Subject: Servo for the wings of our moulded gliders

Hello,

We build moulded model gliders with very thin wings, and we need a position servo that lies flat inside the wing and works a flap or aileron. We expect to take 5,000 a year, spares included. Our customers fly competitions, so this is a premium product: little play and full strength matter more than the last saving.

The servo must be of the 10 mm class, nominally 10 mm thick. The bay in the wing measures 47 x 44 mm, with the 44 mm along the output shaft, before the horn is fitted. Our frame clamps 2 mm thick lugs on the servo's middle plane with three 2 mm screws. Two are 36 mm apart, and the third is midway between them, 29 mm from their line. Our horns have a 21-tooth, 4.8 mm spline and an M2 screw, and the pushrod acts 10 mm from the axis. Complete with lead, the servo may weigh 32 g.

We need 0.78 N m and 500 degrees a second at 7.4 V, and 0.98 N m at 8.4 V. Landing flaps need 150 degrees of travel. Full load comes in bursts of up to 2 seconds; the steady load stays below 0.2 N m. Free play at the horn must be under 1 degree.

Power comes through the receiver from two lithium cells, 6.0 to 8.4 V, on the usual three-way 2.54 mm plug with the supply in the middle. No servo may draw more than 2.5 A. Commands are pulses of 800 to 2,200 microseconds.

The bay is dry but dusty. Hard landings break gears, so our workshop must be able to change them with hand tools and without soldering.

Please tell us what you propose.

Kind regards,
Head of development

**Design reasoning**

**What 0.78 N m asks of a 10 mm body**

The pushrod acts at 10 mm, so the shaft sees 0.78 / 0.010 = 78 N sideways as well as the torque. Thickness is the hard limit: it caps both the motor's diameter and every gear wheel. Length and height are easier, at 47 and 44 mm.

I choose a coreless motor, 10 mm across and 16.8 mm long: 24,240 rpm, 3.5 ohms, 2.7 mN m an ampere. With bridge, shunt and lead the circuit has 3.87 ohms, so it stalls at 7.4 / 3.87 = 1.91 A. At an assumed efficiency of 0.91 a mesh, five meshes pass 62 %. The 500°/s asks for a ratio of no more than 24,240 x 6 / 500 = 290.9.

**Motor, gears and case: the main choices**

| Choice | Taken | Alternative | Why it loses |
|---|---|---|---|
| Motor | 10 mm can, showing in a window on each side | 9 mm can behind 0.5 mm walls | 19 % less section; if torque follows it, stall falls from about 0.91 to 0.74 N m |
| Reduction | Five meshes, 290.5 : 1 | Four meshes of 4 : 1, 256 : 1 | The last module 0.2 mesh would carry 0.78 / 0.004 = 195 N; here the worst one carries 138 N |
| Case | Aluminium | Moulded plastic | Pin A presses on its deck seat with 174 N / (1.9 x 1.245) = 74 MPa; plastic would creep and let the gears part |

The motor stands at one end. The output is near the other, with its position sensor directly below. The gears run in a row above both. The body is 30 x 10 x 30 mm, in three cases: the bottom holds the board, the middle holds motor, sensor and gear pins, and the cover closes the train.

**Five meshes in 8.86 mm**

The cover's gear room is 8.86 mm wide and leaves walls of 0.57 mm. A 40-tooth wheel of module 0.2 measures 8.26 mm over its tips and just fits. Three such wheels run with 10-tooth pinions. A 14 : 41 mesh of module 0.15 comes first, and 20 : 31 of module 0.25 comes last, where the force is highest: 0.78 / 0.003875 = 201 N.

Pins A, B and C carry the compound gears. Gears 1 and 3 share pin B, one above the other. Pin C would run into the motor pinion, so it stands on a boss above it, and wheel 2 is a hollow drum over that boss. Wheel 1 has teeth only 0.5 mm wide, which leaves pin B a deck seat of 1.55 mm.

The pressure angle is 25°, for stronger roots. Wheel 4 is still the most loaded, with an estimated 1,180 MPa at the root at 0.78 N m. Pin B, 1.04 mm thick over a 6.55 mm span, bends with an estimated 1,250 MPa, so it is of high-speed steel. At 0.98 N m they become 1,480 and 1,570 MPa; both are to be tested.

**Output shaft and bearings**

The teeth load the lower bearing with 139 N and the upper with 83 N. Taken at the middle of the spline's length above the cover, the pushrod acts 3.8 mm above the upper bearing's middle, and the bearings are 7.85 mm apart, so it adds up to 38 N and 116 N. In the direction that is worst for each, that makes 177 N below and 199 N above.

The lower bearing is a 4 x 9 x 2.5 with a static rating of 225 N. The upper one is a 5 x 8 x 2, the largest that leaves 1 mm of cover beside it. Caged bearings of this size are usually rated below 199 N static, so bursts at full load could dent their races. It is therefore a full-complement ball bearing, with about twice the balls and so about twice the rating. From about 120 N caged that makes 240 N, short of the 199 x 0.98 / 0.78 = 250 N that it carries at 0.98 N m, so a stronger bearing or a bronze bush must be found, and tested at that load.

**Sensing, board and heat**

A 220° potentiometer sits in line with the output, so the play of the gears stays out of its reading. An acetal coupler joins them; its sprung head slides in the gear's square socket and keeps the axial load on the potentiometer to about 0.7 N.

The board stands against a side wall on a thermal pad, which takes the bridge's 1.91² x 0.28 = 1.0 W at stall into the aluminium. After 8 A²s above 0.6 A the controller cuts the motor back to 0.6 A.

**Pieces and how they are made**

Ten gears a servo make 50,000 a year, which pays for moulds. The teeth are also finer than our hobs.

| Piece | Material | Process | What it asks of the shape |
|---|---|---|---|
| Bottom case, middle case, cover | 6061-T6 | Milled, anodised | Inside corners with cutter radii; a case's pin holes cut in one set-up |
| Output gear | 16MnCr5 | Metal injection moulded, turned, hardened, ground | Plain stem; bearing seats finished afterwards |
| Wheels 1 to 4 | 16MnCr5 | Metal injection moulded, hardened, ground | One flat face to grind |
| Pinions 1 to 4 | 16MnCr5 | Moulded, drilled, broached, hardened, ground | Teeth run on as a stub that is pressed into the wheel |
| Motor pinion | 16MnCr5 | Moulded, drilled, broached | Left soft to bear the press on the shaft |
| Coupler | Acetal | Injection moulded | Slit head |
| Grommet | TPE | Injection moulded | Slide for the lead's slot |
| Board | FR4 | Etched, reflowed | All parts on one side |
| Pad | Silicone | Die cut | Flat sheet |

Die-cast cases would still need every seat machined, so at 5,000 a year I mill them. Motor, potentiometer, bearings, pins, shims, felt ring, foam strip, screws and plug are bought.

**Wires**

The lead is a three-core ribbon held by the grommet. Two wires run along the floor to the motor, and three rise to the potentiometer. These five have slack, so the middle case can be laid beside the bottom one. No wire crosses a moving joint.

**Assembly and gear changes**

1. Press the pins into the deck, bond in the motor with its pinion, and screw in the potentiometer with its coupler.
2. Solder the wires to the loose board, stick the foam strip and then the board into the bottom case, drop in the grommet and lower the middle case.
3. Put on shims, gear 1 and gear 2.
4. Lower the output gear and gear 4 together, because wheel 4 lies between the output gear's teeth and its shoulder.
5. Add gear 3 and the cover, with the felt ring stuck in it, and tighten four M1.6 x 20 screws.

For a gear change the workshop undoes those four screws and lifts the cover. Nothing is unsoldered. The two lower cases must be held together meanwhile, since the same screws clamp them. Gears are matched, so spares go out as sets, with each pinion in its wheel and the bearings on the output gear. The motor pinion cannot be changed this way: it is pressed onto the shaft of a motor that is bonded in and soldered. The motor must be clamped instead, and its wires plugged, so that motor and pinion come as one spare; room for the plug has to be worked out.

**Check against the brief**

| Target | Verdict |
|---|---|
| 10 mm thick | Met: 10 mm |
| Bay 47 x 44 mm | Met: 42 x 39.4 mm over lugs and spline |
| Frame and horn | Met: slots 36 apart and 29 below, 2 mm lugs, 21-tooth spline, M2 |
| 32 g | Met: 27 g, about 29 g with the lead's cores |
| 0.78 N m at 7.4 V, 0.98 at 8.4 V | Cold, the motor gives about 0.91 and 1.03 after its own friction, at the assumed efficiency; warm, it misses both, as the bursts show. Gears, pins and both output bearings to be tested |
| 500°/s | Likely missed by a little: the motor alone gives 24,240 x 6 / 290.5 = 501°/s; it has 1 % fewer turns than one for 24,000 rpm, which would give 496°/s. Its stall torque is 1.91 x 2.7 = 5.2 mN m, so a drag of 5.2 / 501 = 0.01 mN m takes the 1°/s to spare, and five greased meshes will drag more. The speed is to be tested with the gears turning, and the motor then wound with fewer turns to suit |
| 150° travel | Met: 165° |
| 2 s bursts, 0.2 N m steady | The controller allows about 3 s at 0.78, 2 s at 0.98, then 0.27 N m. Missed at 0.98: 8 A²s warm the winding by 65 K, to 4.4 ohms, and 8.4 / 4.77 = 1.76 A then give about 0.84 N m. At 7.4 V a winding as warm gives about 0.73, so 0.78 lasts 2 s only from cold. A stronger motor is needed; the bay has 4.6 mm of height left for a longer one. To be tested |
| Play under 1° | 0.54° in the teeth and 0.27° on the pins, estimated, which leaves 0.19° for the bearings' clearance. Pin seats 0.01 mm out of place can add 0.14° in the last two meshes and leave only 0.05° for that clearance, so 1° can be exceeded: the seats need a closer tolerance, or gear sets picked to suit each case; to be tested |
| 2.5 A | Met at stall: 8.4 / 3.87 = 2.2 A. On a sudden reversal at speed the motor's own 7.7 V would add: (8.4 + 7.7) / 3.87 = 4.2 A, so the controller limits the current to 2.4 A; to be tested |
| Supply, plug, pulses | Met: 6.0 to 8.4 V; three sockets at 2.54 mm, supply in the middle; 800 to 2,200 µs |
| Dust | To be tested: the grommet alone would leave open gaps round the shaft and below the motor's cap, so a felt ring lies between the upper bearing and the cover, and a foam strip between the cap and the bottom case |
| Gear change | Missed for the motor pinion; met for the other nine gears: four screws, no soldering |
| 5,000 a year, premium | Processes suit the volume; not costed |

These weak spots stay open. Teeth and pins of this size bear full load for seconds, not for endurance; the buyer has to say how many bursts they must last. A stall on a full battery, 1.03 N m, can put 233 N on the lower bearing if the pushrod pulls in the worst direction, just over its rating, and 0.98 N m already puts 222 N there, so a stronger one is needed. In the opposite direction the stall puts 263 N on the upper bearing, above its estimated 240 N. There is no mechanical end stop, so travel depends on the controller; whether the linkage needs one is to be asked.

**Motor as a spare, and tests**

The model that follows still has the bonded and soldered motor. Its clamp, its plug, its length and its final winding hold up the release, and so do both output bearings, the pin seats' tolerance and the tests of the gears, the pins, the upper bearing, the current limit, the speed and the dust seals.

design.py (build123d, millimetres) builds the pieces and their assembly, and ends with product, the parts list, where each made piece names the folder of its shop programs. Its other words: bodies: what moves as one, the first standing still; joins: how the copies of a body hold; joints: a tree, each at 0 in the pose drawn; couples: gears, screws, belts and cables; cables: drawn only; order: each copy with the way it comes from, and how far; show: about six seconds of the product at work; stands: false if it is held, hung or bolted down; mounted: what a wall, door or bench holds; beside: lies by the product; yearly: how many are made in a year; spec: the ratings, loads, sizes and flows of such a product; drives: what moves each axis; tolerances: datums, sizes and fits that matter, by piece. Part 1 of 2:

FILE: design.py
"""Thin wing servo, 10 mm class, 7.4 V: three milled cases, five spur meshes, coreless motor, potentiometer and board."""
import math
from collections import namedtuple

from build123d import *

# x runs from the cable end, y across the thickness from the middle, z up from the tip of the bottom tab.

COVER_ON = False

# ---- Cases
LENGTH, THICK, CORNER_R = 30, 10, 1.5
EDGE_BREAK, FINE_BREAK = 0.2, 0.1  # round the bottom; at the seams, the deck's step, the tabs and the cover's top
TAB_OUT, TAB_THICK, TAB_R, TAB_WIDE = 6, 2, 1.5, 10
SLOT_WIDE, BOTTOM_SLOT, SIDE_SLOT = 2.4, 4, 3  # for 2 mm screws; lengths between centres
BASE_Z = TAB_OUT
SEAM_Z = BASE_Z + 13
RIM_Z = SEAM_Z + 9
TOP_Z = RIM_Z + 8
SCREW_IN = 1.5
SCREWS = [(x, y) for x in (SCREW_IN, LENGTH - SCREW_IN) for y in (SCREW_IN - THICK / 2, THICK / 2 - SCREW_IN)]
SCREW_D, SCREW_PITCH, SCREW_CLEAR, HEAD_D, HEAD_HIGH = 1.6, 0.35, 1.7, 3, 1.1
CASE_SCREW_LONG, CASE_TAPPED, CASE_DRILLED = 20, 5, 6  # all six screws go in with threadlocker
RECESS_R, RECESS_DEEP = 1.7, 1.2
DECK_Z, DECK_IN, DECK_NOTCH_R, DECK_GAP = RIM_Z + 0.4, 0.6, 1.2, 3.2
DECK_CORNER_R = 0.8  # the cover's rebate is cut with a 1.5 end mill
WINDOW_WIDE, WINDOW_Z0, WINDOW_Z1 = 2.8, BASE_Z + 2.1, BASE_Z + 19.4
FIT = 0.03  # a side, at the deck's step and the tongues
ROOM_X0, ROOM_X1, ROOM_R = 2.9, 16.3, 1.6  # room for board and potentiometer
ROOM_FLOOR_Z, ROOM_ROOF_Z, BOTTOM_ROOM_HALF, MIDDLE_ROOM_HALF = BASE_Z + 1, SEAM_Z + 3, 4.2, 3.6
TONGUE_X0, TONGUE_X1, TONGUE_HIGH = 5, 14.2, 0.8
WELL_D, CHANNEL_WIDE = 7.6, 3.4  # under the motor, and the way for its wires
LEAD_IN, PIN_LEAD_IN = 0.15, 0.1  # chamfers at seats and pin holes, as large as the thin walls allow

# ---- Gears: involute teeth with full round roots, greased
# No hob of the shop is as fine as these teeth, so they are metal injection moulded, matched in sets on a rolling tester and run in
Teeth = namedtuple("Teeth", "module count shift addendum dedendum thinned")
PRESSURE_ANGLE = 25  # at 20 degrees the roots of wheel 4 would not bear a stall
SLOW_THINNED, FAST_THINNED = 0.005, 0.015  # a mesh's backlash is the sum of its two gears': 0.03 at the motor, 0.02 in the others
MOTOR_TEETH, WHEEL_1_TEETH = Teeth(0.15, 14, 0.2, 0.85, 1.25, FAST_THINNED), Teeth(0.15, 41, -0.2, 1, 1.1, FAST_THINNED)
PINION_TEETH, WHEEL_TEETH = Teeth(0.2, 10, 0.35, 0.8, 1.2, SLOW_THINNED), Teeth(0.2, 40, -0.35, 1, 1, FAST_THINNED)  # three meshes alike
PINION_4_TEETH, OUTPUT_TEETH = Teeth(0.25, 20, 0, 1, 1.2, SLOW_THINNED), Teeth(0.25, 31, 0, 1, 1.2, FAST_THINNED)


def tip_d(teeth):
    return teeth.module * (teeth.count + 2 * teeth.addendum + 2 * teeth.shift)


def centres(one, other):
    return one.module * (one.count + other.count) / 2


OUT_X = 6.5
A_X = OUT_X + centres(OUTPUT_TEETH, PINION_4_TEETH)
B_X = A_X + centres(WHEEL_TEETH, PINION_TEETH)
C_X = B_X + centres(WHEEL_TEETH, PINION_TEETH)
MOTOR_X = B_X + centres(WHEEL_1_TEETH, MOTOR_TEETH)

# A pinion's teeth run on as a stub spline, pressed up to their shoulder into a hole of their own outline in the wheel.
# The press is on the tips, which are ground to suit each batch of wheels; it is lighter in wheel 4, whose rim is thin. The flanks have no play
# Hardened moulded teeth would crack if staked, so a countersink leaves the ring round the stub's end
Stub = namedtuple("Stub", "teeth d long pilot press")
PINION_STUB, PINION_4_STUB = Stub(PINION_TEETH, 2, 1, 1.75, 0.01), Stub(PINION_4_TEETH, 4.8, 1.8, 4.5, 0.005)
STUB_SINK = 0.12
PINION_WIDE, PINION_4_WIDE = 2.05, 2.6
HUB_D, HUB_HIGH, WHEEL_1_HUB_D = 1.6, 0.1, 3  # the gears bear on these, not on their teeth
WHEEL_1_WIDE, WHEEL_2_WIDE, WHEEL_3_WIDE, WHEEL_4_WIDE = 0.5, 1.2, PINION_STUB.long, PINION_4_STUB.long
TOOTH_BREAK = 0.08
DRUM_D, DRUM_HIGH, DRUM_R = 6.5, 2.9, 0.3
DRUM_BORE, DRUM_ROOF = 5.2, PINION_STUB.long

# No reamer is as small as the pins' holes: those of gears and deck are drilled small and sized with a round push broach
PIN_DRILL, PIN_BORE, PIN_PLAY = 0.95, 1.05, 0.01
PIN_A_DRILL, PIN_A_BORE, PIN_A_PLAY = 1.15, 1.25, 0.005  # the finished gears are gauged, and sorted to the graded pins
PIN_D, PIN_A_D = PIN_BORE - PIN_PLAY, PIN_A_BORE - PIN_A_PLAY
PIN_PRESS = 0.01  # in the deck
PIN_SEAT, PIN_A_SEAT = PIN_D - PIN_PRESS, PIN_A_D - PIN_PRESS
PIN_A_LONG, PIN_B_LONG, PIN_C_LONG = 9.1, 9.8, 6.6
PIN_A_Z, PIN_B_Z, PIN_C_Z = 25.8, WINDOW_Z1, 28.8  # A and C stop where their seats end, B on the press's mandrel in the motor bore
CHIP_ROOM = 0.4  # drilled below the blind seats
SHIM_D, SHIM_A_D, SHIM_THICK = 2.5, 3, 0.1
END_FLOAT, HUB_FLOAT, BEARING_FLOAT = 0.1, 0.05, 0.08  # under the cover, between gears 1 and 3, and over the upper bearing

# Deck pockets, and the heights that the stack gives
A_POCKET_D, B_POCKET_D = 7.2, 7.2
A_FLOOR_Z, B_FLOOR_Z = 27.7, 26.95
C_BOSS_D, C_BOSS_Z = 4.6, 30.4  # carries pin C over the motor pinion
DECK_PINS = [(A_X, PIN_A_SEAT, PIN_A_Z, A_FLOOR_Z), (B_X, PIN_SEAT, PIN_B_Z, B_FLOOR_Z), (C_X, PIN_SEAT, PIN_C_Z, C_BOSS_Z)]  # x, hole, end, mouth
WHEEL_1_Z = B_FLOOR_Z + SHIM_THICK
WHEEL_1_TOP = WHEEL_1_Z + PINION_STUB.long
WHEEL_2_TOP = C_BOSS_Z + SHIM_THICK + PINION_STUB.long
WHEEL_3_Z = WHEEL_1_TOP + 2 * (PINION_WIDE + HUB_HIGH) + HUB_FLOAT
WHEEL_4_Z = A_FLOOR_Z + SHIM_THICK + PINION_4_WIDE

# ---- Output gear; its own heights count from the underside of its teeth
OUTPUT_Z, OUTPUT_WIDE = 27.5, 2.7
OUTPUT_HIGH = TOP_Z + 3.4 - OUTPUT_Z
NECK_D, SHOULDER_D, SHOULDER_THICK, SEAT_AT = 3.6, 5.7, 0.35, 5.4
SPLINE_COUNT, SPLINE_D, SPLINE_ROOT_D, SPLINE_LAND = 21, 4.8, 4.1, 0.1  # servo horn spline, 21T
THROAT_D, THROAT_CONE, SPLINE_LONG, SPLINE_NOSE, SPLINE_NOSE_D, SPLINE_HEEL = 4, 0.5, 3.55, 0.55, 3.6, 0.4
HORN_SCREW_D, HORN_PITCH, HORN_SINK_D = 2, 0.4, 2.5  # ISO M2 for the horn screw
HORN_TAPPED, HORN_DRILLED = 4, 5
Bearing = namedtuple("Bearing", "bore outside wide ring")
UPPER = Bearing(5, 8, 2, 0.35)  # full complement: a caged MR85 is too weak
LOWER = Bearing(4, 9, 2.5, 0.6)  # 618/4, in the deck under the gear; static rating 225 N, and the teeth put 139 N on it at 0.78 N m, 174 N at 0.98
SEAT_PRESS, SEAT_PLAY = 0.005, 0.005  # inner rings are pressed on, outer rings slide in
OUT_POCKET_D = LOWER.outside + SEAT_PLAY  # the gear's pocket runs on down as the lower bearing's seat
COLLAR_D, COLLAR_HIGH = 5, 0.2  # bears on the lower inner ring only
JOURNAL_END = -COLLAR_HIGH - LOWER.wide
SOCKET, SOCKET_DEEP, SOCKET_DRILLED, SOCKET_SINK = 2.2, 2.8, 3.4, 0.3  # square, in the journal, for the coupler
LOWER_Z, UPPER_Z = OUTPUT_Z + JOURNAL_END, OUTPUT_Z + SEAT_AT

# ---- Inside the cover
CEILING_Z = WHEEL_4_Z + PINION_4_STUB.long + END_FLOAT
WHEEL_3_ROOF_Z = WHEEL_3_Z + PINION_STUB.long + END_FLOAT
PINION_2_ROOF_Z = WHEEL_2_TOP + PINION_WIDE + HUB_HIGH + END_FLOAT
GEAR_ROOM_D = THICK - 2 * (DECK_IN - FIT)
WHEEL_3_ROOM_D, PINION_2_ROOM_D = 8.85, 3.2  # the first grazes the hole of pin A, whose load lies across the case
BEARING_ROOF_Z, BEARING_RELIEF_D, RELIEF_DEEP = UPPER_Z + UPPER.wide + BEARING_FLOAT, 7.2, 0.42
FELT_D, FELT_BORE, FELT_THICK = 7.1, 5.1, BEARING_FLOAT + RELIEF_DEEP  # squeezed between the relief and the upper inner ring; passes over the spline
SPLINE_HOLE_D = 5.3
COVER_PINS = [(A_X, PIN_A_BORE, PIN_A_Z + PIN_A_LONG + END_FLOAT, CEILING_Z), (B_X, PIN_BORE, PIN_B_Z + PIN_B_LONG + END_FLOAT, WHEEL_3_ROOF_Z),
              (C_X, PIN_BORE, PIN_C_Z + PIN_C_LONG + END_FLOAT, PINION_2_ROOF_Z)]  # x, hole, end, mouth

# ---- Motor; its own heights count from its front face
MOTOR_D, MOTOR_LONG, MOTOR_EDGE_R = 10, 16.8, 0.8
FOAM_THICK = WINDOW_Z1 - MOTOR_LONG - WINDOW_Z0  # squeezed between the motor's cap and the bottom case
CAP_FLANGE, CAP_LUG_WIDE, CAP_LUG_HIGH, CAP_LUG_R = 0.4, 1.6, 1.1, 0.3
MOTOR_BORE, NOSE_D, NOSE_HIGH = 10.06, 3, 0.7
NOSE_BORE, NOSE_BORE_Z, PINION_ROOM_D, PINION_ROOM_Z = 3.01, 26.4, 2.9, 28  # the reamed pilot sets the first mesh's centres
SHAFT_D, SHAFT_OUT, CAN_WALL, MAGNET_D, CARRIER_D, CUP_D, CUP_WALL = 1, 2.3, 0.5, 7, 2.6, 8.6, 0.6
MOTOR_PINION_WIDE, TAG_X, TAG_Y, TAG_LONG, COMMUTATOR_D, BRUSH_Y = 1.4, -1.5, 0.9, 0.9, 2, 1.33
KNURL_D = 1.02  # over the straight knurl on the shaft's end, onto which the pinion is pressed
MOTOR_PINION_DRILL = 0.9  # its bore is then broached to the shaft's size
MOTOR_PINION_Z = WINDOW_Z1 + SHAFT_OUT - MOTOR_PINION_WIDE

# ---- Potentiometer and coupler
POT_D, POT_HIGH, POT_PLAY, POT_FLANGE_THICK = 7, 3, 0.1, 1.2
POT_EARS, POT_SCREW_LONG, POT_TAPPED, POT_DRILLED = [(5.4, y) for y in (-2, 2)], 4, 3.4, 4.2
POT_Z = ROOM_ROOF_Z - POT_FLANGE_THICK
POT_SCREWS = [(OUT_X + x, y) for x, y in POT_EARS]
POT_PINS, POT_PIN_LONG = [(1.9, y) for y in (0.6, -0.6, -1.8)], 0.8
ROTOR_D, ROTOR_AT, ROTOR_FLANGE_D = 3, 0.7, 5.6
ROTOR_BORE, ROTOR_FLAT = 1.5, 0.4
COUPLER_TIP, COUPLER_HEAD, COUPLER_PLAY = 2, 3.5, 0.05  # the head seats on the rotor; play a side
RIB_D, RIB_CRUSH, RIB_LONG = 0.35, 0.03, 1.5  # three crush ribs hold the tip in the rotor
# The head is slit into two fingers, each sprung against the socket with 1.7 N: they pass 3.6 mN m without play, and slide along it with 0.7 N.
FINGER_SLIT, FINGER_LONG, FINGER_SPRUNG, FINGER_LAND, FINGER_RAMP = 0.8, 2.6, 0.04, 0.2, 0.4
COUPLER_Z = POT_Z + POT_HIGH - COUPLER_TIP
COUPLER_LONG = COUPLER_TIP + COUPLER_HEAD

# ---- Board and pad
BOARD_LONG, BOARD_HIGH, BOARD_THICK, BOARD_R, BOARD_X, BOARD_Z = 13, 11, 0.8, 0.5, 3.1, ROOM_FLOOR_Z + 0.6
PAD_LONG, PAD_HIGH, PAD_THICK = 8.4, 6.2, 1.5  # self-adhesive thermal gap pad, 3 W/m K: it holds the board, and cools the H-bridge into the case
PAD_AT = (7.4, 5.4)
BOARD_Y = BOTTOM_ROOM_HALF - PAD_THICK
WIRE_HOLE_D = 0.7
LEAD_HOLES = [(2, v) for v in (9.8, 8.25, 6.7)]  # signal, supply, ground
POT_HOLES = [(u, 9.8) for u in (8.5, 10.1, 11.7)]  # 3.3 V, wiper, ground
MOTOR_HOLES = [(u, 1.3) for u in (11.5, 9.9)]
MOTOR_LOOP_AT, MOTOR_LOOP_R, MOTOR_LOOP_Y = (7.5, 11), 3.3, (-2.7, -3.6)  # x and z of the wires' slack
POT_LOOP_Z, POT_LOOP_R, POT_LOOP_Y = 11.5, (1.7, 2.1, 2.1), (-0.1, -0.75, -1.4)

# ---- Grommet, lead and plug
LEAD_Z, CORE_D = BASE_Z + 10.35, 1.2
FLANGE_WIDE, FLANGE_HIGH, FLANGE_THICK, GROMMET_OUT, GROMMET_R = 4.5, 7, 1.5, 5.5, 0.4
NOSE_ROOT, NOSE_TIP = (3.3, 5.8), (2.3, 4.9)  # wide, high
END_WALL, NOTCH_WIDE, BAY_WIDE, BAY_R, ANCHOR_THICK, SQUEEZE = 0.9, 2.4, 4.2, 1.05, 1.3, 0.1
NOTCH_Z = 2 * LEAD_Z - SEAM_Z
PLUG_LONG, PLUG_WIDE, PLUG_THICK, PLUG_KEY, PLUG_PITCH = 14, 7.9, 2.7, 0.7, 2.54  # JR servo plug


def rounded_outline(corners):
    """A face through corners (x, y, radius)."""
    with BuildSketch(mode=Mode.PRIVATE) as face:
        Polygon(*[corner[:2] for corner in corners], align=None)
        for x, y, radius in corners:
            if radius:
                fillet(face.vertices().sort_by_distance((x, y, 0))[0], radius)
    return face.sketch


def box_corners(x0, x1, half, radius):
    return [(x0, -half, radius), (x1, -half, radius), (x1, half, radius), (x0, half, radius)]


def deck_corners(grow=0):
    """The deck's step, cut back round the four screws; grown, it is the cover's rebate."""
    end, side, notch = DECK_IN - grow, THICK / 2 - DECK_IN + grow, DECK_NOTCH_R - grow
    x, y = SCREW_IN + notch, THICK / 2 - SCREW_IN - notch
    front = [(end, -y, DECK_CORNER_R), (x, -y, notch), (x, -side, DECK_CORNER_R)]
    front += [(LENGTH - u, v, radius) for u, v, radius in reversed(front)]
    return front + [(u, -v, radius) for u, v, radius in reversed(front)]


CASE_CORNERS = box_corners(0, LENGTH, THICK / 2, CORNER_R)
BOTTOM_ROOM = box_corners(ROOM_X0, ROOM_X1, BOTTOM_ROOM_HALF, ROOM_R)
MIDDLE_ROOM = box_corners(ROOM_X0, ROOM_X1, MIDDLE_ROOM_HALF, ROOM_R)
TONGUES = box_corners(TONGUE_X0, TONGUE_X1, BOTTOM_ROOM_HALF - FIT, 0)
BAY = box_corners(END_WALL, ROOM_X0 + ROOM_R, BAY_WIDE / 2, BAY_R)


def polar(radius, angle):
    return radius * math.cos(angle), radius * math.sin(angle)


def toothed(teeth):
    """The outline of a spur gear, with a tooth on +x. Each root is one arc, tangent to both flanks."""
    alpha, pitch = math.radians(PRESSURE_ANGLE), teeth.module * teeth.count / 2
    tip, base = tip_d(teeth) / 2, pitch * math.cos(alpha)
    root = tip - (teeth.addendum + teeth.dedendum) * teeth.module
    thick = teeth.module * (math.pi / 2 + 2 * teeth.shift * math.tan(alpha)) - teeth.thinned
    step, at_base = 2 * math.pi / teeth.count, thick / (2 * pitch) + math.tan(alpha) - alpha

    def flank(roll, middle, side):
        """A point of the involute; roll is the angle of thread unwound from the base circle."""
        return polar(base * math.hypot(1, roll), middle + side * (at_base - roll + math.atan(roll)))

    def root_circle(roll):
        """How far out the centre lies, and the radius, of the circle that touches both flanks of a gap at this roll."""
        angle = step / 2 - at_base + roll
        return base / math.cos(angle), base * (math.tan(angle) - roll)

    last = math.sqrt((tip / base) ** 2 - 1)
    low, first = 0, last
    while first - low > 1e-9:
        centre, radius = root_circle(roll := (low + first) / 2)
        low, first = (roll, first) if centre - radius < root else (low, roll)

    edges = []
    for middle in (k * step for k in range(teeth.count)):
        edges += [Edge.make_spline([flank(first + (last - first) * k / 4, middle, side) for k in range(5)]) for side in (-1, 1)]
        edges.append(Edge.make_three_point_arc(flank(last, middle, -1), polar(tip, middle), flank(last, middle, 1)))
        edges.append(Edge.make_three_point_arc(flank(first, middle, 1), polar(root, middle + step / 2), flank(first, middle + step, -1)))
    face = Face(Wire.combine(edges)[0])
    return face if face.normal_at().Z > 0 else -face


def turned(profile, mode=Mode.ADD):
    """Revolves a profile of (diameter, z) about z."""
    with BuildSketch(Plane.XZ, mode=Mode.PRIVATE) as section:
        Polygon(*[(d / 2, z) for d, z in profile], align=None)
    revolve(Plane.XZ * section.sketch_local, Axis.Z, mode=mode)


def prism(face, z0, z1, mode=Mode.ADD):
    extrude(Pos(0, 0, z0) * face, z1 - z0, dir=(0, 0, 1), mode=mode)


def barrel(x, y, d, z0, z1, mode=Mode.ADD):
    with Locations((x, y, (z0 + z1) / 2)):
        Cylinder(d / 2, z1 - z0, mode=mode)


def bore(x, y, d, z0, z1):
    barrel(x, y, d, z0, z1, Mode.SUBTRACT)


def block(x0, x1, half, z0, z1, mode=Mode.ADD):
    with Locations(((x0 + x1) / 2, 0, (z0 + z1) / 2)):
        Box(x1 - x0, 2 * half, z1 - z0, mode=mode)


def sink(x, y, d, z, up, size=LEAD_IN):
    """A 45 degree lead-in on a hole whose mouth at z looks up (1) or down (-1)."""
    with Locations(Location((x, y, z - up * size / 2), (90 - 90 * up, 0, 0))):
        Cone(d / 2, d / 2 + size, size, mode=Mode.SUBTRACT)


def gaps(teeth, z0, z1):
    """Cuts the tooth gaps from z0 to z1."""
    rim = Face(Wire.make_circle(tip_d(teeth) / 2 + 0.5)) - toothed(teeth)
    prism(rim, z0, z1, Mode.SUBTRACT)


def tab_edges(part):
    """The edges that lie in the tabs' two broad faces."""
    return [edge for face in part.faces().filter_by(Plane.XZ) if math.isclose(abs(face.center().Y), TAB_THICK / 2) for edge in face.edges()]


def make_bottom_case():
    with BuildPart() as case:
        prism(rounded_outline(CASE_CORNERS), BASE_Z, SEAM_Z)
        chamfer(case.edges().group_by(Axis.Z)[0], EDGE_BREAK)
        chamfer(case.edges().group_by(Axis.Z)[-1], FINE_BREAK)
        with BuildSketch(Plane.XZ) as tab:
            with Locations((LENGTH / 2, TAB_OUT / 2)):
                Rectangle(TAB_WIDE, TAB_OUT)
                fillet(tab.vertices().group_by(Axis.Y)[0], TAB_R)
                SlotCenterToCenter(BOTTOM_SLOT, SLOT_WIDE, mode=Mode.SUBTRACT)
        extrude(amount=TAB_THICK / 2, both=True)
        chamfer([edge for edge in tab_edges(case) if edge.center().Z < BASE_Z - FINE_BREAK], FINE_BREAK)
        prism(rounded_outline(BOTTOM_ROOM), ROOM_FLOOR_Z, SEAM_Z, Mode.SUBTRACT)
        chamfer(case.edges(Select.LAST).group_by(Axis.Z)[-1], LEAD_IN)
        bore(MOTOR_X, 0, MOTOR_BORE, WINDOW_Z0, SEAM_Z)
        bore(MOTOR_X, 0, WELL_D, ROOM_FLOOR_Z, WINDOW_Z0)
        block(ROOM_X1 - 1, MOTOR_X, CHANNEL_WIDE / 2, ROOM_FLOOR_Z, SEAM_Z, Mode.SUBTRACT)
        block(MOTOR_X - WINDOW_WIDE / 2, MOTOR_X + WINDOW_WIDE / 2, THICK, WINDOW_Z0, SEAM_Z, Mode.SUBTRACT)
        # The grommet drops into a notch; its anchor stands in the bay behind the end wall.
        prism(rounded_outline(BAY), NOTCH_Z, SEAM_Z, Mode.SUBTRACT)
        block(-1, ROOM_X0, NOTCH_WIDE / 2, NOTCH_Z, SEAM_Z, Mode.SUBTRACT)
        for x, y in SCREWS:
            bore(x, y, SCREW_D, SEAM_Z - CASE_TAPPED, SEAM_Z)
            bore(x, y, SCREW_D - SCREW_PITCH, SEAM_Z - CASE_DRILLED, SEAM_Z)
    return case.part


def make_middle_case():
    with BuildPart() as case:
        prism(rounded_outline(CASE_CORNERS), SEAM_Z, RIM_Z)
        chamfer(case.edges().group_by(Axis.Z)[0] + case.edges().group_by(Axis.Z)[-1], FINE_BREAK)
        prism(rounded_outline(TONGUES), SEAM_Z - TONGUE_HIGH, SEAM_Z)
        prism(rounded_outline(deck_corners()), RIM_Z, DECK_Z)
        chamfer(case.edges().group_by(Axis.Z)[-1], FINE_BREAK)
        # Deck: a boss for pin C and three gear pockets; the lower bearing stands on the floor of the first.
        barrel(C_X, 0, C_BOSS_D, DECK_Z, C_BOSS_Z)
        bore(OUT_X, 0, OUT_POCKET_D, LOWER_Z, DECK_Z)
        sink(OUT_X, 0, OUT_POCKET_D, DECK_Z, 1)
        bore(A_X, 0, A_POCKET_D, A_FLOOR_Z, DECK_Z)
        bore(B_X, 0, B_POCKET_D, B_FLOOR_Z, C_BOSS_Z)
        block(OUT_X - DECK_GAP / 2, OUT_X + DECK_GAP / 2, THICK, RIM_Z, DECK_Z, Mode.SUBTRACT)
        for (x, d, foot, mouth), drill in zip(DECK_PINS, (PIN_A_DRILL, PIN_DRILL, PIN_DRILL)):
            bore(x, 0, drill, foot - CHIP_ROOM, mouth)
            bore(x, 0, d, foot, mouth)
            sink(x, 0, d, mouth, 1, PIN_LEAD_IN)
        # Underside: the room, the potentiometer's pocket and screws, the motor's bore, pilot and windows.
        prism(rounded_outline(MIDDLE_ROOM), SEAM_Z - TONGUE_HIGH, ROOM_ROOF_Z, Mode.SUBTRACT)
        bore(OUT_X, 0, POT_D + POT_PLAY, ROOM_ROOF_Z, LOWER_Z)
        for x, y in POT_SCREWS:
            bore(x, y, SCREW_D, ROOM_ROOF_Z, ROOM_ROOF_Z + POT_TAPPED)
            bore(x, y, SCREW_D - SCREW_PITCH, ROOM_ROOF_Z, ROOM_ROOF_Z + POT_DRILLED)
        bore(MOTOR_X, 0, MOTOR_BORE, SEAM_Z, WINDOW_Z1)
        bore(MOTOR_X, 0, PINION_ROOM_D, WINDOW_Z1, PINION_ROOM_Z)
        bore(MOTOR_X, 0, NOSE_BORE, WINDOW_Z1, NOSE_BORE_Z)
        sink(MOTOR_X, 0, NOSE_BORE, WINDOW_Z1, -1)
        block(MOTOR_X - WINDOW_WIDE / 2, MOTOR_X + WINDOW_WIDE / 2, THICK, SEAM_Z, WINDOW_Z1, Mode.SUBTRACT)
        for x, y in SCREWS:
            bore(x, y, SCREW_CLEAR, SEAM_Z, RIM_Z)
            sink(x, y, SCREW_CLEAR, RIM_Z, 1, FINE_BREAK)
    return case.part


def make_top_cover():
    with BuildPart() as cover:
        with BuildSketch(Plane.XZ):
            with Locations((LENGTH / 2, (RIM_Z + TOP_Z) / 2)):
                RectangleRounded(LENGTH + 2 * TAB_OUT, TOP_Z - RIM_Z, TAB_R)
                with GridLocations(LENGTH + TAB_OUT, 0, 2, 1):
                    SlotCenterToCenter(SIDE_SLOT, SLOT_WIDE, rotation=90, mode=Mode.SUBTRACT)
        extrude(amount=TAB_THICK / 2, both=True)
        chamfer(tab_edges(cover), FINE_BREAK)
        prism(rounded_outline(CASE_CORNERS), RIM_Z, TOP_Z)
        chamfer([edge for edge in cover.edges().filter_by(Axis.X) if math.isclose(abs(edge.center().Y), THICK / 2)], FINE_BREAK)
        for x, y in SCREWS:
            bore(x, y, SCREW_CLEAR, RIM_Z, TOP_Z)
            with BuildSketch(Plane.XY.offset(TOP_Z)):
                with Locations((x + math.copysign(RECESS_R, x - LENGTH / 2), y + math.copysign(RECESS_R, y))):
                    RectangleRounded(4 * RECESS_R, 4 * RECESS_R, RECESS_R)
            extrude(amount=-RECESS_DEEP, mode=Mode.SUBTRACT)
        # Inside: the rebate, the gears' room with its three ceilings, the bearing's seat and the pins' holes.
        prism(rounded_outline(deck_corners(FIT)), RIM_Z, DECK_Z + END_FLOAT, Mode.SUBTRACT)
        with BuildSketch(Plane.XY.offset(RIM_Z)):
            with Locations(((OUT_X + C_X) / 2, 0)):
                SlotCenterToCenter(C_X - OUT_X, GEAR_ROOM_D)
        extrude(amount=CEILING_Z - RIM_Z, mode=Mode.SUBTRACT)
        bore(B_X, 0, WHEEL_3_ROOM_D, CEILING_Z, WHEEL_3_ROOF_Z)
        bore(C_X, 0, PINION_2_ROOM_D, CEILING_Z, PINION_2_ROOF_Z)
        bore(OUT_X, 0, UPPER.outside + SEAT_PLAY, CEILING_Z, BEARING_ROOF_Z)
        sink(OUT_X, 0, UPPER.outside + SEAT_PLAY, CEILING_Z, -1)
        bore(OUT_X, 0, BEARING_RELIEF_D, BEARING_ROOF_Z, BEARING_ROOF_Z + RELIEF_DEEP)
        bore(OUT_X, 0, SPLINE_HOLE_D, CEILING_Z, TOP_Z)
        for x, d, top, mouth in COVER_PINS:
            bore(x, 0, d, mouth, top)
            sink(x, 0, d, mouth, -1, PIN_LEAD_IN)
    return cover.part


def output_profile():
    """The output gear's outside, as (diameter, z), from its underside up."""
    gear, spline, seat = tip_d(OUTPUT_TEETH), SPLINE_D, UPPER.bore + SEAT_PRESS
    seat_top, heel = SEAT_AT + UPPER.wide, OUTPUT_HIGH - SPLINE_LONG
    return [*rim_profile(gear, OUTPUT_WIDE), (NECK_D, OUTPUT_WIDE), (NECK_D, SEAT_AT - SHOULDER_THICK), (SHOULDER_D, SEAT_AT - SHOULDER_THICK),
            (SHOULDER_D, SEAT_AT), (seat, SEAT_AT), (seat, seat_top), (THROAT_D, seat_top + THROAT_CONE), (THROAT_D, heel),
            (spline, heel + SPLINE_HEEL), (spline, OUTPUT_HIGH - SPLINE_NOSE), (SPLINE_NOSE_D, OUTPUT_HIGH)]


def journal_profile():
    """The journal and its collar under the output gear, as (diameter, z), from its end up."""
    seat = LOWER.bore + SEAT_PRESS
    return [(seat - 2 * LEAD_IN, JOURNAL_END), (seat, JOURNAL_END + LEAD_IN), (seat, -COLLAR_HIGH), (COLLAR_D, -COLLAR_HIGH), (COLLAR_D, 0)]


def rim_profile(d, wide):
    """A gear blank's rim with both edges broken."""
    return [(d - 2 * TOOTH_BREAK, 0), (d, TOOTH_BREAK), (d, wide - TOOTH_BREAK), (d - 2 * TOOTH_BREAK, wide)]


def spline_grooves(z0, z1):
    mouth = (math.pi * SPLINE_D / SPLINE_COUNT - SPLINE_LAND) / 2
    flank = [(SPLINE_ROOT_D / 2, SPLINE_LAND / 2), (SPLINE_D / 2, mouth), (SPLINE_D / 2 + 0.1, mouth)]
    with BuildSketch(mode=Mode.PRIVATE) as grooves:
        with PolarLocations(0, SPLINE_COUNT):
            Polygon(*[(x, -y) for x, y in flank], *reversed(flank), align=None)
    prism(grooves.sketch, z0, z1, Mode.SUBTRACT)


def make_output_gear():
    with BuildPart() as gear:
        turned([(0, JOURNAL_END), *journal_profile(), *output_profile(), (0, OUTPUT_HIGH)])
        gaps(OUTPUT_TEETH, 0, OUTPUT_WIDE)
        spline_grooves(OUTPUT_HIGH - SPLINE_LONG, OUTPUT_HIGH)
        bore(0, 0, SOCKET, JOURNAL_END, JOURNAL_END + SOCKET_DRILLED)
        sink(0, 0, SOCKET, JOURNAL_END, -1, SOCKET_SINK)
        block(-SOCKET / 2, SOCKET / 2, SOCKET / 2, JOURNAL_END, JOURNAL_END + SOCKET_DEEP, Mode.SUBTRACT)
        bore(0, 0, HORN_SCREW_D, OUTPUT_HIGH - HORN_TAPPED, OUTPUT_HIGH)
        bore(0, 0, HORN_SCREW_D - HORN_PITCH, OUTPUT_HIGH - HORN_DRILLED, OUTPUT_HIGH)
        sink(0, 0, HORN_SCREW_D, OUTPUT_HIGH, 1, (HORN_SINK_D - HORN_SCREW_D) / 2)
    return gear.part


def pinion_profile(stub, stub_d, wide, hub):
    """A pinion's outside, as (diameter, z): the stub with its lead-in below z = 0, the teeth and the hub above."""
    tip, top = tip_d(stub.teeth), [(HUB_D, wide), (HUB_D, wide + HUB_HIGH)] if hub else []
    return [(stub_d - 2 * TOOTH_BREAK, -stub.long), (stub_d, TOOTH_BREAK - stub.long), (stub_d, 0), (tip, 0), *rim_profile(tip, wide)[2:], *top]


def gear_blank(teeth, profile):
    """A solid gear with this outside."""
    z0, z1 = profile[0][1], profile[-1][1]
    with BuildPart(mode=Mode.PRIVATE) as gear:
        turned([(0, z0), *profile, (0, z1)])
        gaps(teeth, z0, z1)
    return gear.part


def pinion(stub, wide, pin_bore, hub):
    with BuildPart() as gear:
        add(gear_blank(stub.teeth, pinion_profile(stub, stub.d + stub.press, wide, hub)))
        bore(0, 0, pin_bore, -stub.long, wide + HUB_HIGH)
    return gear.part


def make_pinion():
    return pinion(PINION_STUB, PINION_WIDE, PIN_BORE, hub=True)


def make_pinion_4():
    return pinion(PINION_4_STUB, PINION_4_WIDE, PIN_A_BORE, hub=False)


def splined_hole(stub, z0, z1):
    """Takes a pinion's stub, which ends at z1; the roots stand clear."""
    with BuildSketch(mode=Mode.PRIVATE) as hole:
        add(toothed(stub.teeth))
        Circle(stub.d / 2, mode=Mode.INTERSECT)
        Circle(stub.pilot / 2)
    prism(hole.sketch, min(z0, z1), max(z0, z1), Mode.SUBTRACT)
    sink(0, 0, stub.d, z1, math.copysign(1, z1 - z0), STUB_SINK)


def wheel(teeth, wide, stub):
    with BuildPart() as gear:
        add(gear_blank(teeth, rim_profile(tip_d(teeth), wide)))
        splined_hole(stub, 0, stub.long)
    return gear.part


def make_wheel_1():
    """Thin, with its hub on top, so that the deck under it is thick enough to hold pin B."""
    with BuildPart() as gear:
        hub = [(WHEEL_1_HUB_D, WHEEL_1_WIDE), (WHEEL_1_HUB_D, PINION_STUB.long)]
        add(gear_blank(WHEEL_1_TEETH, rim_profile(tip_d(WHEEL_1_TEETH), WHEEL_1_WIDE) + hub))
        splined_hole(PINION_STUB, PINION_STUB.long, 0)
    return gear.part


def make_wheel_2():
    with BuildPart() as gear:
        turned([(0, 0), *rim_profile(tip_d(WHEEL_TEETH), WHEEL_2_WIDE), (DRUM_D, WHEEL_2_WIDE), (DRUM_D, DRUM_HIGH), (0, DRUM_HIGH)])
        fillet(gear.edges().group_by(Axis.Z)[-1].filter_by(GeomType.CIRCLE), DRUM_R)
        gaps(WHEEL_TEETH, 0, WHEEL_2_WIDE)
        bore(0, 0, DRUM_BORE, 0, DRUM_HIGH - DRUM_ROOF)
        splined_hole(PINION_STUB, DRUM_HIGH, DRUM_HIGH - DRUM_ROOF)
    return gear.part


def make_wheel_3():
    return wheel(WHEEL_TEETH, WHEEL_3_WIDE, PINION_STUB)


def make_wheel_4():
    return wheel(WHEEL_TEETH, WHEEL_4_WIDE, PINION_4_STUB)


def flatted(d, flat):
    """A round with a flat at y = flat."""
    with BuildSketch(mode=Mode.PRIVATE) as face:
        Circle(d / 2)
        with Locations((0, flat)):
            Rectangle(d, d, align=(Align.CENTER, Align.MIN), mode=Mode.SUBTRACT)
    return face.sketch


def make_motor_pinion():
    with BuildPart() as gear:
        add(gear_blank(MOTOR_TEETH, rim_profile(tip_d(MOTOR_TEETH), MOTOR_PINION_WIDE)))
        bore(0, 0, SHAFT_D, 0, MOTOR_PINION_WIDE)
    return gear.part


def make_coupler():
    head, tip, flat = (size - COUPLER_PLAY for size in (SOCKET / 2, ROTOR_BORE / 2, ROTOR_FLAT))
    out, grip, land = RIB_CRUSH - RIB_D / 2, SOCKET / 2 + FINGER_SPRUNG, COUPLER_LONG - FINGER_RAMP
    finger = [(head, COUPLER_TIP), (head, land - FINGER_LAND - FINGER_RAMP), (grip, land - FINGER_LAND), (grip, land), (head - LEAD_IN, COUPLER_LONG)]
    with BuildPart() as rib:
        barrel(0, 0, RIB_D, 0, RIB_LONG)
        chamfer(rib.edges().filter_by(GeomType.CIRCLE), PIN_LEAD_IN)
    with BuildPart() as coupler:
        with BuildSketch(Plane.XZ):
            Polygon(*finger, *[(-x, z) for x, z in reversed(finger)], align=None)
            with Locations((0, COUPLER_LONG)):
                SlotOverall(2 * FINGER_LONG, FINGER_SLIT, rotation=90, mode=Mode.SUBTRACT)
        extrude(amount=head, both=True)
        chamfer(coupler.edges().filter_by(Axis.X).group_by(Axis.Z)[-1], LEAD_IN)
        prism(flatted(2 * tip, flat), 0, COUPLER_TIP)
        chamfer(coupler.edges().group_by(Axis.Z)[0], LEAD_IN)
        with Locations(*[(x, y, 0.3) for x, y in ((-RIB_D, ROTOR_FLAT + out), (RIB_D, ROTOR_FLAT + out), (0, -ROTOR_BORE / 2 - out))]):
            add(rib.part)
    return coupler.part


def make_grommet():
    """Along x, with the case's end face at x = 0."""
    high = SEAM_Z - NOTCH_Z
    with BuildPart() as grommet:
        with BuildSketch(Plane.YZ):
            RectangleRounded(FLANGE_WIDE, FLANGE_HIGH, GROMMET_R)
        extrude(amount=-FLANGE_THICK)
        fillet(grommet.edges().group_by(Axis.X)[0], GROMMET_R - 0.1)
        for x, size in ((-FLANGE_THICK, NOSE_ROOT), (-GROMMET_OUT, NOSE_TIP)):
            with BuildSketch(Plane.YZ.offset(x)):
                RectangleRounded(*size, GROMMET_R)
        loft()
        block(0, END_WALL, NOTCH_WIDE / 2 + SQUEEZE, -high / 2 - SQUEEZE, high / 2 + SQUEEZE)  # the notch squeezes the neck onto the lead
        anchor = box_corners(END_WALL, END_WALL + ANCHOR_THICK, BAY_WIDE / 2, BAY_R)
        prism(rounded_outline([(x, y, radius * (x == END_WALL)) for x, y, radius in anchor]), -high / 2, high / 2)
        with BuildSketch(Plane.YZ):
            SlotOverall(3 * CORE_D, CORE_D, rotation=90)
        extrude(amount=GROMMET_OUT, both=True, mode=Mode.SUBTRACT)
    return grommet.part


def make_board():
    with BuildPart() as board:
        with BuildSketch():
            RectangleRounded(BOARD_LONG, BOARD_HIGH, BOARD_R, align=Align.MIN)
            with Locations(*LEAD_HOLES, *POT_HOLES, *MOTOR_HOLES):
                Circle(WIRE_HOLE_D / 2, mode=Mode.SUBTRACT)
        extrude(amount=BOARD_THICK)
    return board.part


def make_pad():
    with BuildPart() as pad:
        with BuildSketch():
            RectangleRounded(PAD_LONG, PAD_HIGH, BOARD_R)
        extrude(amount=PAD_THICK)
    return pad.part


# ---- Bought parts
def make_pin(d, long):
    with BuildPart() as pin:
        barrel(0, 0, d, 0, long)
        fillet(pin.edges().filter_by(GeomType.CIRCLE), 0.15)
    return pin.part


def make_shim(pin_bore, d):
    with BuildPart() as shim:
        barrel(0, 0, d, 0, SHIM_THICK)
        bore(0, 0, pin_bore, 0, SHIM_THICK)
    return shim.part


def make_felt_ring():
    with BuildPart() as felt:
        barrel(0, 0, FELT_D, 0, FELT_THICK)
        bore(0, 0, FELT_BORE, 0, FELT_THICK)
    return felt.part


def make_foam_strip():
    """Runs round under the motor's cap, open where the wires pass."""
    with BuildPart() as foam:
        barrel(0, 0, MOTOR_D, 0, FOAM_THICK)
        bore(0, 0, WELL_D, 0, FOAM_THICK)
        block(-MOTOR_D, 0, CHANNEL_WIDE / 2, 0, FOAM_THICK, Mode.SUBTRACT)
    return foam.part


def make_inner_ring(bearing):
    with BuildPart() as ring:
        barrel(0, 0, bearing.bore + 2 * bearing.ring, 0, bearing.wide)
        bore(0, 0, bearing.bore, 0, bearing.wide)
        chamfer(ring.edges().filter_by(GeomType.CIRCLE), 0.08)
    return ring.part


def make_outer_ring(bearing):
    land, gap = bearing.outside - 2 * bearing.ring, bearing.bore + 2 * bearing.ring + 0.06
    face = [(bearing.outside, 0.12), (bearing.outside - 0.24, 0), (land, 0), (land, 0.35), (land - 0.5, 0.35), (land - 0.6, 0.1), (gap + 0.4, 0.1), (gap, 0.35)]
    with BuildPart() as ring:
        turned(face + [(d, bearing.wide - z) for d, z in reversed(face)])
    return ring.part


def make_screw(long):
    with BuildPart() as screw:
        barrel(0, 0, HEAD_D, 0, HEAD_HIGH)
        fillet(screw.edges().group_by(Axis.Z)[-1], 0.4)
        barrel(0, 0, SCREW_D, -long, 0)
        chamfer(screw.edges().group_by(Axis.Z)[0], 0.18)
        for plane in (Plane.XZ, Plane.YZ):  # cross recess, size 0
            with BuildSketch(plane):
                Polygon((-0.95, HEAD_HIGH), (-0.3, 0.2), (0.3, 0.2), (0.95, HEAD_HIGH), align=None)
            extrude(amount=0.2, both=True, mode=Mode.SUBTRACT)
    return screw.part


def cap_lugs(mode):
    """Two lugs of the end cap, flared at their feet, and the notches in the can that take them."""
    foot, half, flare = CAP_FLANGE - MOTOR_LONG, CAP_LUG_WIDE / 2, CAP_LUG_WIDE / 2 + 2 * CAP_LUG_R
    side = [(flare, -MOTOR_LONG, 0), (flare, foot, 0), (half, foot, CAP_LUG_R), (half, foot + CAP_LUG_HIGH, CAP_LUG_R / 2)]
    extrude(Plane.XZ * rounded_outline(side + [(-x, z, radius) for x, z, radius in reversed(side)]), MOTOR_D, both=True, mode=mode)


def make_motor_can():
    """The stator: drawn can, nose, and the tubular magnet on its carrier."""
    foot = CAP_FLANGE - MOTOR_LONG
    with BuildPart() as can:
        barrel(0, 0, MOTOR_D, foot, 0)
        fillet(can.edges().group_by(Axis.Z)[-1], MOTOR_EDGE_R)
        bore(0, 0, MOTOR_D - 2 * CAN_WALL, foot, -2 * CAN_WALL)
        cap_lugs(Mode.SUBTRACT)
        barrel(0, 0, NOSE_D, 0, NOSE_HIGH)
        barrel(0, 0, CARRIER_D, -2, 0)
        barrel(0, 0, MAGNET_D, foot + 4.4, -2)
        bore(0, 0, SHAFT_D + 0.04, foot, NOSE_HIGH)
        bore(0, 0, CARRIER_D - 0.8, foot + 6, -1.5)  # free between the two bushes
    return can.part


def make_motor_cap():
    """End cap, with two brushes inside and two solder tags below."""
    top = CAP_FLANGE + CAP_LUG_HIGH - MOTOR_LONG
    with BuildPart() as cap:
        barrel(0, 0, MOTOR_D, -MOTOR_LONG, CAP_FLANGE - MOTOR_LONG)
        barrel(0, 0, MOTOR_D - 2 * CAN_WALL, -MOTOR_LONG, top)
        cap_lugs(Mode.ADD)
        barrel(0, 0, MOTOR_D, -MOTOR_LONG, top, Mode.INTERSECT)
        bore(0, 0, SHAFT_D + 0.1, top - 0.6, top)
        for side in (-1, 1):
            with Locations((0, side * BRUSH_Y, top + 0.6)):
                Box(4, 0.6, 1.2)
            with Locations((TAG_X, side * TAG_Y, -MOTOR_LONG - TAG_LONG / 2)):
                Box(1, 0.3, TAG_LONG)
    return cap.part


def make_motor_rotor():
    """Shaft, commutator and the cup-shaped winding."""
    cap_top = CAP_FLANGE + CAP_LUG_HIGH - MOTOR_LONG
    with BuildPart() as rotor:
        barrel(0, 0, CUP_D, cap_top + 2, -1.5)
        bore(0, 0, CUP_D - 2 * CUP_WALL, cap_top + 3, 0)
        barrel(0, 0, COMMUTATOR_D, cap_top + 0.1, cap_top + 2)
        barrel(0, 0, SHAFT_D, cap_top - 0.6, SHAFT_OUT)
        barrel(0, 0, KNURL_D, SHAFT_OUT - MOTOR_PINION_WIDE, SHAFT_OUT)
        chamfer(rotor.edges().group_by(Axis.Z)[-1], 0.1)
    return rotor.part


def make_potentiometer():
    with BuildPart() as pot:
        barrel(0, 0, POT_D, 0, POT_HIGH)
        chamfer(pot.edges().group_by(Axis.Z)[-1], 0.3)
        reach = POT_EARS[0][0] + HEAD_D / 2
        prism(rounded_outline([(x, y, radius * (x > 0)) for x, y, radius in box_corners(0, reach, POT_D / 2, HEAD_D / 2)]), 0, POT_FLANGE_THICK)
        for x, y in POT_EARS:
            bore(x, y, SCREW_CLEAR, 0, POT_FLANGE_THICK)
        bore(0, 0, ROTOR_D + 0.06, ROTOR_AT, POT_HIGH)
        bore(0, 0, ROTOR_FLANGE_D + 0.2, ROTOR_AT, ROTOR_AT + 1.05)
        for x, y in POT_PINS:
            barrel(x, y, 0.5, -POT_PIN_LONG, 0)
    return pot.part


def make_potentiometer_rotor():
    with BuildPart() as rotor:
        barrel(0, 0, ROTOR_FLANGE_D, ROTOR_AT, ROTOR_AT + 1)
        barrel(0, 0, ROTOR_D, ROTOR_AT, POT_HIGH)
        prism(flatted(ROTOR_BORE, ROTOR_FLAT), ROTOR_AT + 0.2, POT_HIGH, Mode.SUBTRACT)
        sink(0, 0, ROTOR_BORE, POT_HIGH, 1)
    return rotor.part


def make_plug():
    """Along x from its wire end, lying on z = 0; two bevelled edges key it."""
    with BuildPart() as plug:
        block(0, PLUG_LONG, PLUG_WIDE / 2, 0, PLUG_THICK)
        chamfer(plug.edges().filter_by(Axis.X).group_by(Axis.Z)[0], PLUG_KEY)
        with GridLocations(0, PLUG_PITCH, 1, 3):
            with Locations((PLUG_LONG - 3, 0, PLUG_THICK / 2)):
                Box(6, 1, 1, mode=Mode.SUBTRACT)  # socket for a 0.64 square pin
            with Locations((1, 0, PLUG_THICK / 2)):
                Box(2, 1.7, 1.7, mode=Mode.SUBTRACT)
            with Locations((6, 0, PLUG_THICK)):
                Box(2.5, 1.5, 0.8, mode=Mode.SUBTRACT)  # window of the contact's catch
    return plug.part


# ---- Where the gears stand in mesh
def meshed(left_turn, left, right):
    """The turn of a gear that meshes with one on its -x side."""
    return 180 + 180 / right.count - left_turn * left.count / right.count


TURN_4 = meshed(0, OUTPUT_TEETH, PINION_4_TEETH)
TURN_3 = meshed(TURN_4, WHEEL_TEETH, PINION_TEETH)
TURN_2 = meshed(TURN_3, WHEEL_TEETH, PINION_TEETH)
TURN_1 = (meshed(0, PINION_TEETH, WHEEL_TEETH) - TURN_2) * WHEEL_TEETH.count / PINION_TEETH.count
TURN_MOTOR = meshed(TURN_1, WHEEL_1_TEETH, MOTOR_TEETH)


def on_axis(x, z, turn=0, flip=False):
    return Pos(x, 0, z) * Rot(0, 0, turn) * Rot(180 * flip, 0, 0)


# ---- Where the loose things lie
COVER_X, PLUG_Y = -52, -7
COVER_AT = Location() if COVER_ON else Pos(COVER_X, -LENGTH / 2, TOP_Z) * Rot(0, 0, 90) * Rot(180, 0, 0)
SCREWS_AT = [COVER_AT * Pos(x, y, TOP_Z - (RECESS_DEEP if COVER_ON else HEAD_HIGH)) for x, y in SCREWS]
LEAD_BENDS, LEAD_SAG = [(-14, 3, 143, 30), (-20.5, 10.2, 126, 35)], 0.15  # x, y, heading, lean of the ribbon
COIL_AT, COIL_R, COIL_END_Z = (-32.5, 13), 8.9, 3.2  # the lead's spare length, coiled
COIL_ANGLES = range(45, 1261, 45)
PLUG_AT = Pos(COIL_AT[0] - COIL_R, PLUG_Y, 0) * Rot(0, 0, -90)
BOARD_AT = Pos(BOARD_X, BOARD_Y, BOARD_Z) * Rot(90, 0, 0)


def on_board(hole):
    return [BOARD_X + hole[0], BOARD_Y - BOARD_THICK, BOARD_Z + hole[1]]


def lead_core(k):
    """Core k of the ribbon, from the board through the grommet and the coil to the plug."""
    lift = (1 - k) * CORE_D
    z = LEAD_Z + lift
    hole = on_board(LEAD_HOLES[k])
    way = [(hole, [-0.6, -0.8, (z - hole[2]) / 2.5]), ([END_WALL, 0, z], [-1, 0, 0]), ([-GROMMET_OUT, 0, z], [-1, 0, 0])]
    for x, y, heading, lean in LEAD_BENDS:
        (u, v), (up, out) = polar(1, math.radians(heading)), polar(lift, math.radians(lean))
        way.append(([x - v * out, y + u * out, LEAD_Z - LEAD_SAG + up], [u, v, 0]))
    fall = (LEAD_Z - COIL_END_Z) / (len(COIL_ANGLES) - 1)
    for step, angle in enumerate(COIL_ANGLES):
        x, y = polar(1, math.radians(angle))
        slope = -fall / (COIL_R * math.radians(COIL_ANGLES.step))
        way.append(([COIL_AT[0] + COIL_R * x, COIL_AT[1] + COIL_R * y, z - fall * step], [-y, x, slope]))
    for x in (0, 2):
        way.append((list((PLUG_AT * Pos(x, (1 - k) * PLUG_PITCH, PLUG_THICK / 2)).position), [0, -1, 0]))
    return way


def motor_wire(k):
    """Along the floor and round a service loop, so that the middle case can be lifted off and laid beside."""
    tag, hole = [MOTOR_X + TAG_X - 0.5, (1 - 2 * k) * TAG_Y, WINDOW_Z1 - MOTOR_LONG - TAG_LONG / 2], on_board(MOTOR_HOLES[k])
    (x, z), y, r = MOTOR_LOOP_AT, MOTOR_LOOP_Y[k], MOTOR_LOOP_R
    return [(tag, [-1, 0, 0]), ([ROOM_X1, tag[1], z - r], [-1, 0, 0]), ([x, y, z - r], [-1, 0, 0]), ([x - r, y, z], [0, 0, 1]), ([x, y, z + r], [1, 0, 0]),
            ([hole[0] - 0.5, y, z + 0.3], [0.3, 0, -1]), ([hole[0], y + 2.5, hole[2]], [0, 1, 0]), (hole, [0, 1, 0])]


def pot_wire(k):
    """Hangs in a service loop."""
    (x, y), hole, loop_y = POT_PINS[k], on_board(POT_HOLES[k]), POT_LOOP_Y[k]
    x, r = OUT_X + x, POT_LOOP_R[k]
    return [([x, y, POT_Z - POT_PIN_LONG], [0, 0, -1]), ([hole[0] - 2 * r, loop_y, POT_LOOP_Z], [0, 0, -1]), ([hole[0] - r, loop_y, POT_LOOP_Z - r], [1, 0, 0]),
            ([hole[0], loop_y, POT_LOOP_Z], [0, 0, 1]), (hole, [0, 1, 0.7])]

if __name__ == "__main__":
    small_pinion, shim, case_screw, pot_screw = make_pinion(), make_shim(PIN_BORE, SHIM_D), make_screw(CASE_SCREW_LONG), make_screw(POT_SCREW_LONG)
    assembly = Compound(children=[
        Location() * make_bottom_case(),  # Bottom case-1
        Location() * make_middle_case(),  # Middle case-1
        COVER_AT * make_top_cover(),  # Top cover-1
        *[place * case_screw for place in SCREWS_AT],  # Case screw
        on_axis(OUT_X, OUTPUT_Z) * make_output_gear(),  # Output gear-1
        on_axis(OUT_X, UPPER_Z) * make_inner_ring(UPPER),  # Upper bearing inner ring-1
        on_axis(OUT_X, UPPER_Z) * make_outer_ring(UPPER),  # Upper bearing outer ring-1
        on_axis(OUT_X, LOWER_Z) * make_inner_ring(LOWER),  # Lower bearing inner ring-1
        on_axis(OUT_X, LOWER_Z) * make_outer_ring(LOWER),  # Lower bearing outer ring-1
        on_axis(B_X, WHEEL_1_Z, TURN_1) * make_wheel_1(),  # First wheel-1
        on_axis(B_X, WHEEL_1_TOP, TURN_1) * small_pinion,  # Pinion-1
        on_axis(C_X, WHEEL_2_TOP - DRUM_HIGH, TURN_2) * make_wheel_2(),  # Second wheel-1
        on_axis(C_X, WHEEL_2_TOP, TURN_2) * small_pinion,  # Pinion-2
        on_axis(B_X, WHEEL_3_Z, TURN_3) * make_wheel_3(),  # Third wheel-1
        on_axis(B_X, WHEEL_3_Z, TURN_3, flip=True) * small_pinion,  # Pinion-3
        on_axis(A_X, WHEEL_4_Z, TURN_4) * make_wheel_4(),  # Fourth wheel-1
        on_axis(A_X, WHEEL_4_Z, TURN_4, flip=True) * make_pinion_4(),  # Fourth pinion-1
        on_axis(A_X, PIN_A_Z) * make_pin(PIN_A_D, PIN_A_LONG),  # Gear pin A-1
        on_axis(B_X, PIN_B_Z) * make_pin(PIN_D, PIN_B_LONG),  # Gear pin B-1
        on_axis(C_X, PIN_C_Z) * make_pin(PIN_D, PIN_C_LONG),  # Gear pin C-1
        *[on_axis(x, z) * shim for x, z in ((B_X, B_FLOOR_Z), (C_X, C_BOSS_Z))],  # Shim
        on_axis(A_X, A_FLOOR_Z) * make_shim(PIN_A_BORE, SHIM_A_D),  # Large shim-1
        COVER_AT * on_axis(OUT_X, UPPER_Z + UPPER.wide) * make_felt_ring(),  # Felt ring-1
        on_axis(MOTOR_X, WINDOW_Z0) * make_foam_strip(),  # Foam strip-1
        on_axis(MOTOR_X, WINDOW_Z1) * make_motor_can(),  # Motor can-1
        on_axis(MOTOR_X, WINDOW_Z1) * make_motor_cap(),  # Motor cap-1
        on_axis(MOTOR_X, WINDOW_Z1, TURN_MOTOR) * make_motor_rotor(),  # Motor rotor-1
        on_axis(MOTOR_X, MOTOR_PINION_Z, TURN_MOTOR) * make_motor_pinion(),  # Motor pinion-1
        on_axis(OUT_X, POT_Z) * make_potentiometer(),  # Potentiometer-1
        on_axis(OUT_X, POT_Z) * make_potentiometer_rotor(),  # Potentiometer rotor-1
        *[Location((x, y, POT_Z), (180, 0, 0)) * pot_screw for x, y in POT_SCREWS],  # Potentiometer screw
        on_axis(OUT_X, COUPLER_Z) * make_coupler(),  # Coupler-1
        BOARD_AT * make_board(),  # Control board-1
        BOARD_AT * Pos(*PAD_AT, -PAD_THICK) * make_pad(),  # Board pad-1
        Pos(0, 0, LEAD_Z) * make_grommet(),  # Grommet-1
        PLUG_AT * make_plug(),  # Plug-1
    ])


def thread(male, d, pitch, x, y, z0, z1):
    return {"male": male, "d": d, "pitch": pitch, "from": [x, y, z0], "to": [x, y, z1]}


def hinge(name, x, z, **more):
    return {"name": name, "type": "hinge", "on": "case", "moves": name, "at": [x, 0, z], "axis": [0, 0, 1], **more}


def mesh(follows, drive, between, follower, driver):
    return {"follows": follows, "drive": drive, "ratio": -driver.count / follower.count, "between": between}


def put(*copies, way=(0, 0, 1), travel=15):
    return {"put": list(copies), "from": list(way), "travel": travel}


def floors(pins, bearing, seat_z):
    """The faces of deck or cover that the gears and a bearing's outer ring bear on."""
    points = [[x, d, mouth] for x, d, _, mouth in pins] + [[OUT_X, (bearing.outside - bearing.ring) / 2, seat_z]]
    return [{"at": at, "place": FLOOR_WITHIN} for at in points]


def cable(d, finish, way):
    return {"d": d, "finish": finish, "through": [["case", at, heading] for at, heading in way]}


GENERAL, TRUE_WITHIN = "ISO 2768-mK", 0.02  # the zone in which the pins' seats and the pinions' bores lie
COVER_TRUE_WITHIN = 0.04  # the same for the pins' drilled holes in the cover
FLOOR_WITHIN, SHOULDER_WITHIN = 0.02, 0.03  # plus or minus, on the faces that set the end float of gears and bearings
RIM_AT = [LENGTH / 2, THICK / 2 - DECK_IN / 2, RIM_Z]
ALUMINIUM, GEAR_STEEL = "aluminium 6061-T6", "case-hardening steel 16MnCr5"
SILVER, ORANGE, GEAR_GREY = "#f0f1f3 anodised aluminium", "#ffa010 anodised aluminium", "#96938a steel"
MOTOR = "coreless DC motor 10 x 16.8, shaft 1 with a knurled end, 7.4 V, 24240 rpm, 3.5 ohms, 2.7 mN m an ampere"
POT = "servo potentiometer 7 mm, 5k linear, hollow rotor, 220 degrees, no stop, 1 mN m"
UPPER_BEARING, LOWER_BEARING = "full-complement ball bearing, open, 5 x 8 x 2", "ball bearing 618/4, open, 4 x 9 x 2.5, static rating 225 N"
COVER_SCREWS = [f"Case screw-{k + 1}" for k in range(len(SCREWS))]
OPEN = {} if COVER_ON else {"lifts_off": True}
BELOW = (0, 0, -1)
TRAVEL = 165

product = {
    "name": "Thin wing glider servo, 10 mm, 8 kg cm at 7.4 V",
    "yearly": 5000,
    "pieces": {
        "Bottom case": {"folder": "bottom_case", "material": ALUMINIUM, "finish": SILVER, "threads": [thread(False, SCREW_D, SCREW_PITCH, x, y, SEAM_Z, SEAM_Z - CASE_TAPPED) for x, y in SCREWS]},
        "Middle case": {"folder": "middle_case", "material": ALUMINIUM, "finish": ORANGE, "threads": [thread(False, SCREW_D, SCREW_PITCH, x, y, ROOM_ROOF_Z, ROOM_ROOF_Z + POT_TAPPED) for x, y in POT_SCREWS]},
        "Top cover": {"folder": "top_cover", "material": ALUMINIUM, "finish": SILVER},
        "Output gear": {"folder": "output_gear", "material": GEAR_STEEL, "finish": GEAR_GREY},
        "First wheel": {"folder": "first_wheel", "material": GEAR_STEEL, "finish": GEAR_GREY},
        "Second wheel": {"folder": "second_wheel", "material": GEAR_STEEL, "finish": GEAR_GREY},
        "Third wheel": {"folder": "third_wheel", "material": GEAR_STEEL, "finish": GEAR_GREY},
        "Fourth wheel": {"folder": "fourth_wheel", "material": GEAR_STEEL, "finish": GEAR_GREY},
        "Pinion": {"folder": "pinion", "material": GEAR_STEEL, "finish": "blackened steel"},
        "Fourth pinion": {"folder": "fourth_pinion", "material": GEAR_STEEL, "finish": GEAR_GREY},
        "Motor pinion": {"folder": "motor_pinion", "material": GEAR_STEEL, "finish": GEAR_GREY},
        "Coupler": {"folder": "coupler", "material": "acetal (POM)", "finish": "white plastic"},
        "Grommet": {"folder": "grommet", "material": "TPE", "finish": "black rubber"},
        "Control board": {"folder": "control_board", "material": "FR4", "finish": "green"},
        "Board pad": {"folder": "board_pad", "material": "silicone", "finish": "grey rubber"},
        "Case screw": {"bought": "cross-recess pan head screw M1.6 x 20, head 3", "material": "steel", "finish": "nickel", "grams": 0.34, "threads": [thread(True, SCREW_D, SCREW_PITCH, 0, 0, 0, -CASE_SCREW_LONG)]},
        "Potentiometer screw": {"bought": "cross-recess pan head screw M1.6 x 4, head 3", "material": "steel", "finish": "nickel", "grams": 0.1, "threads": [thread(True, SCREW_D, SCREW_PITCH, 0, 0, 0, -POT_SCREW_LONG)]},
        "Upper bearing inner ring": {"bought": UPPER_BEARING, "material": "bearing steel", "finish": "steel", "grams": 0.09},
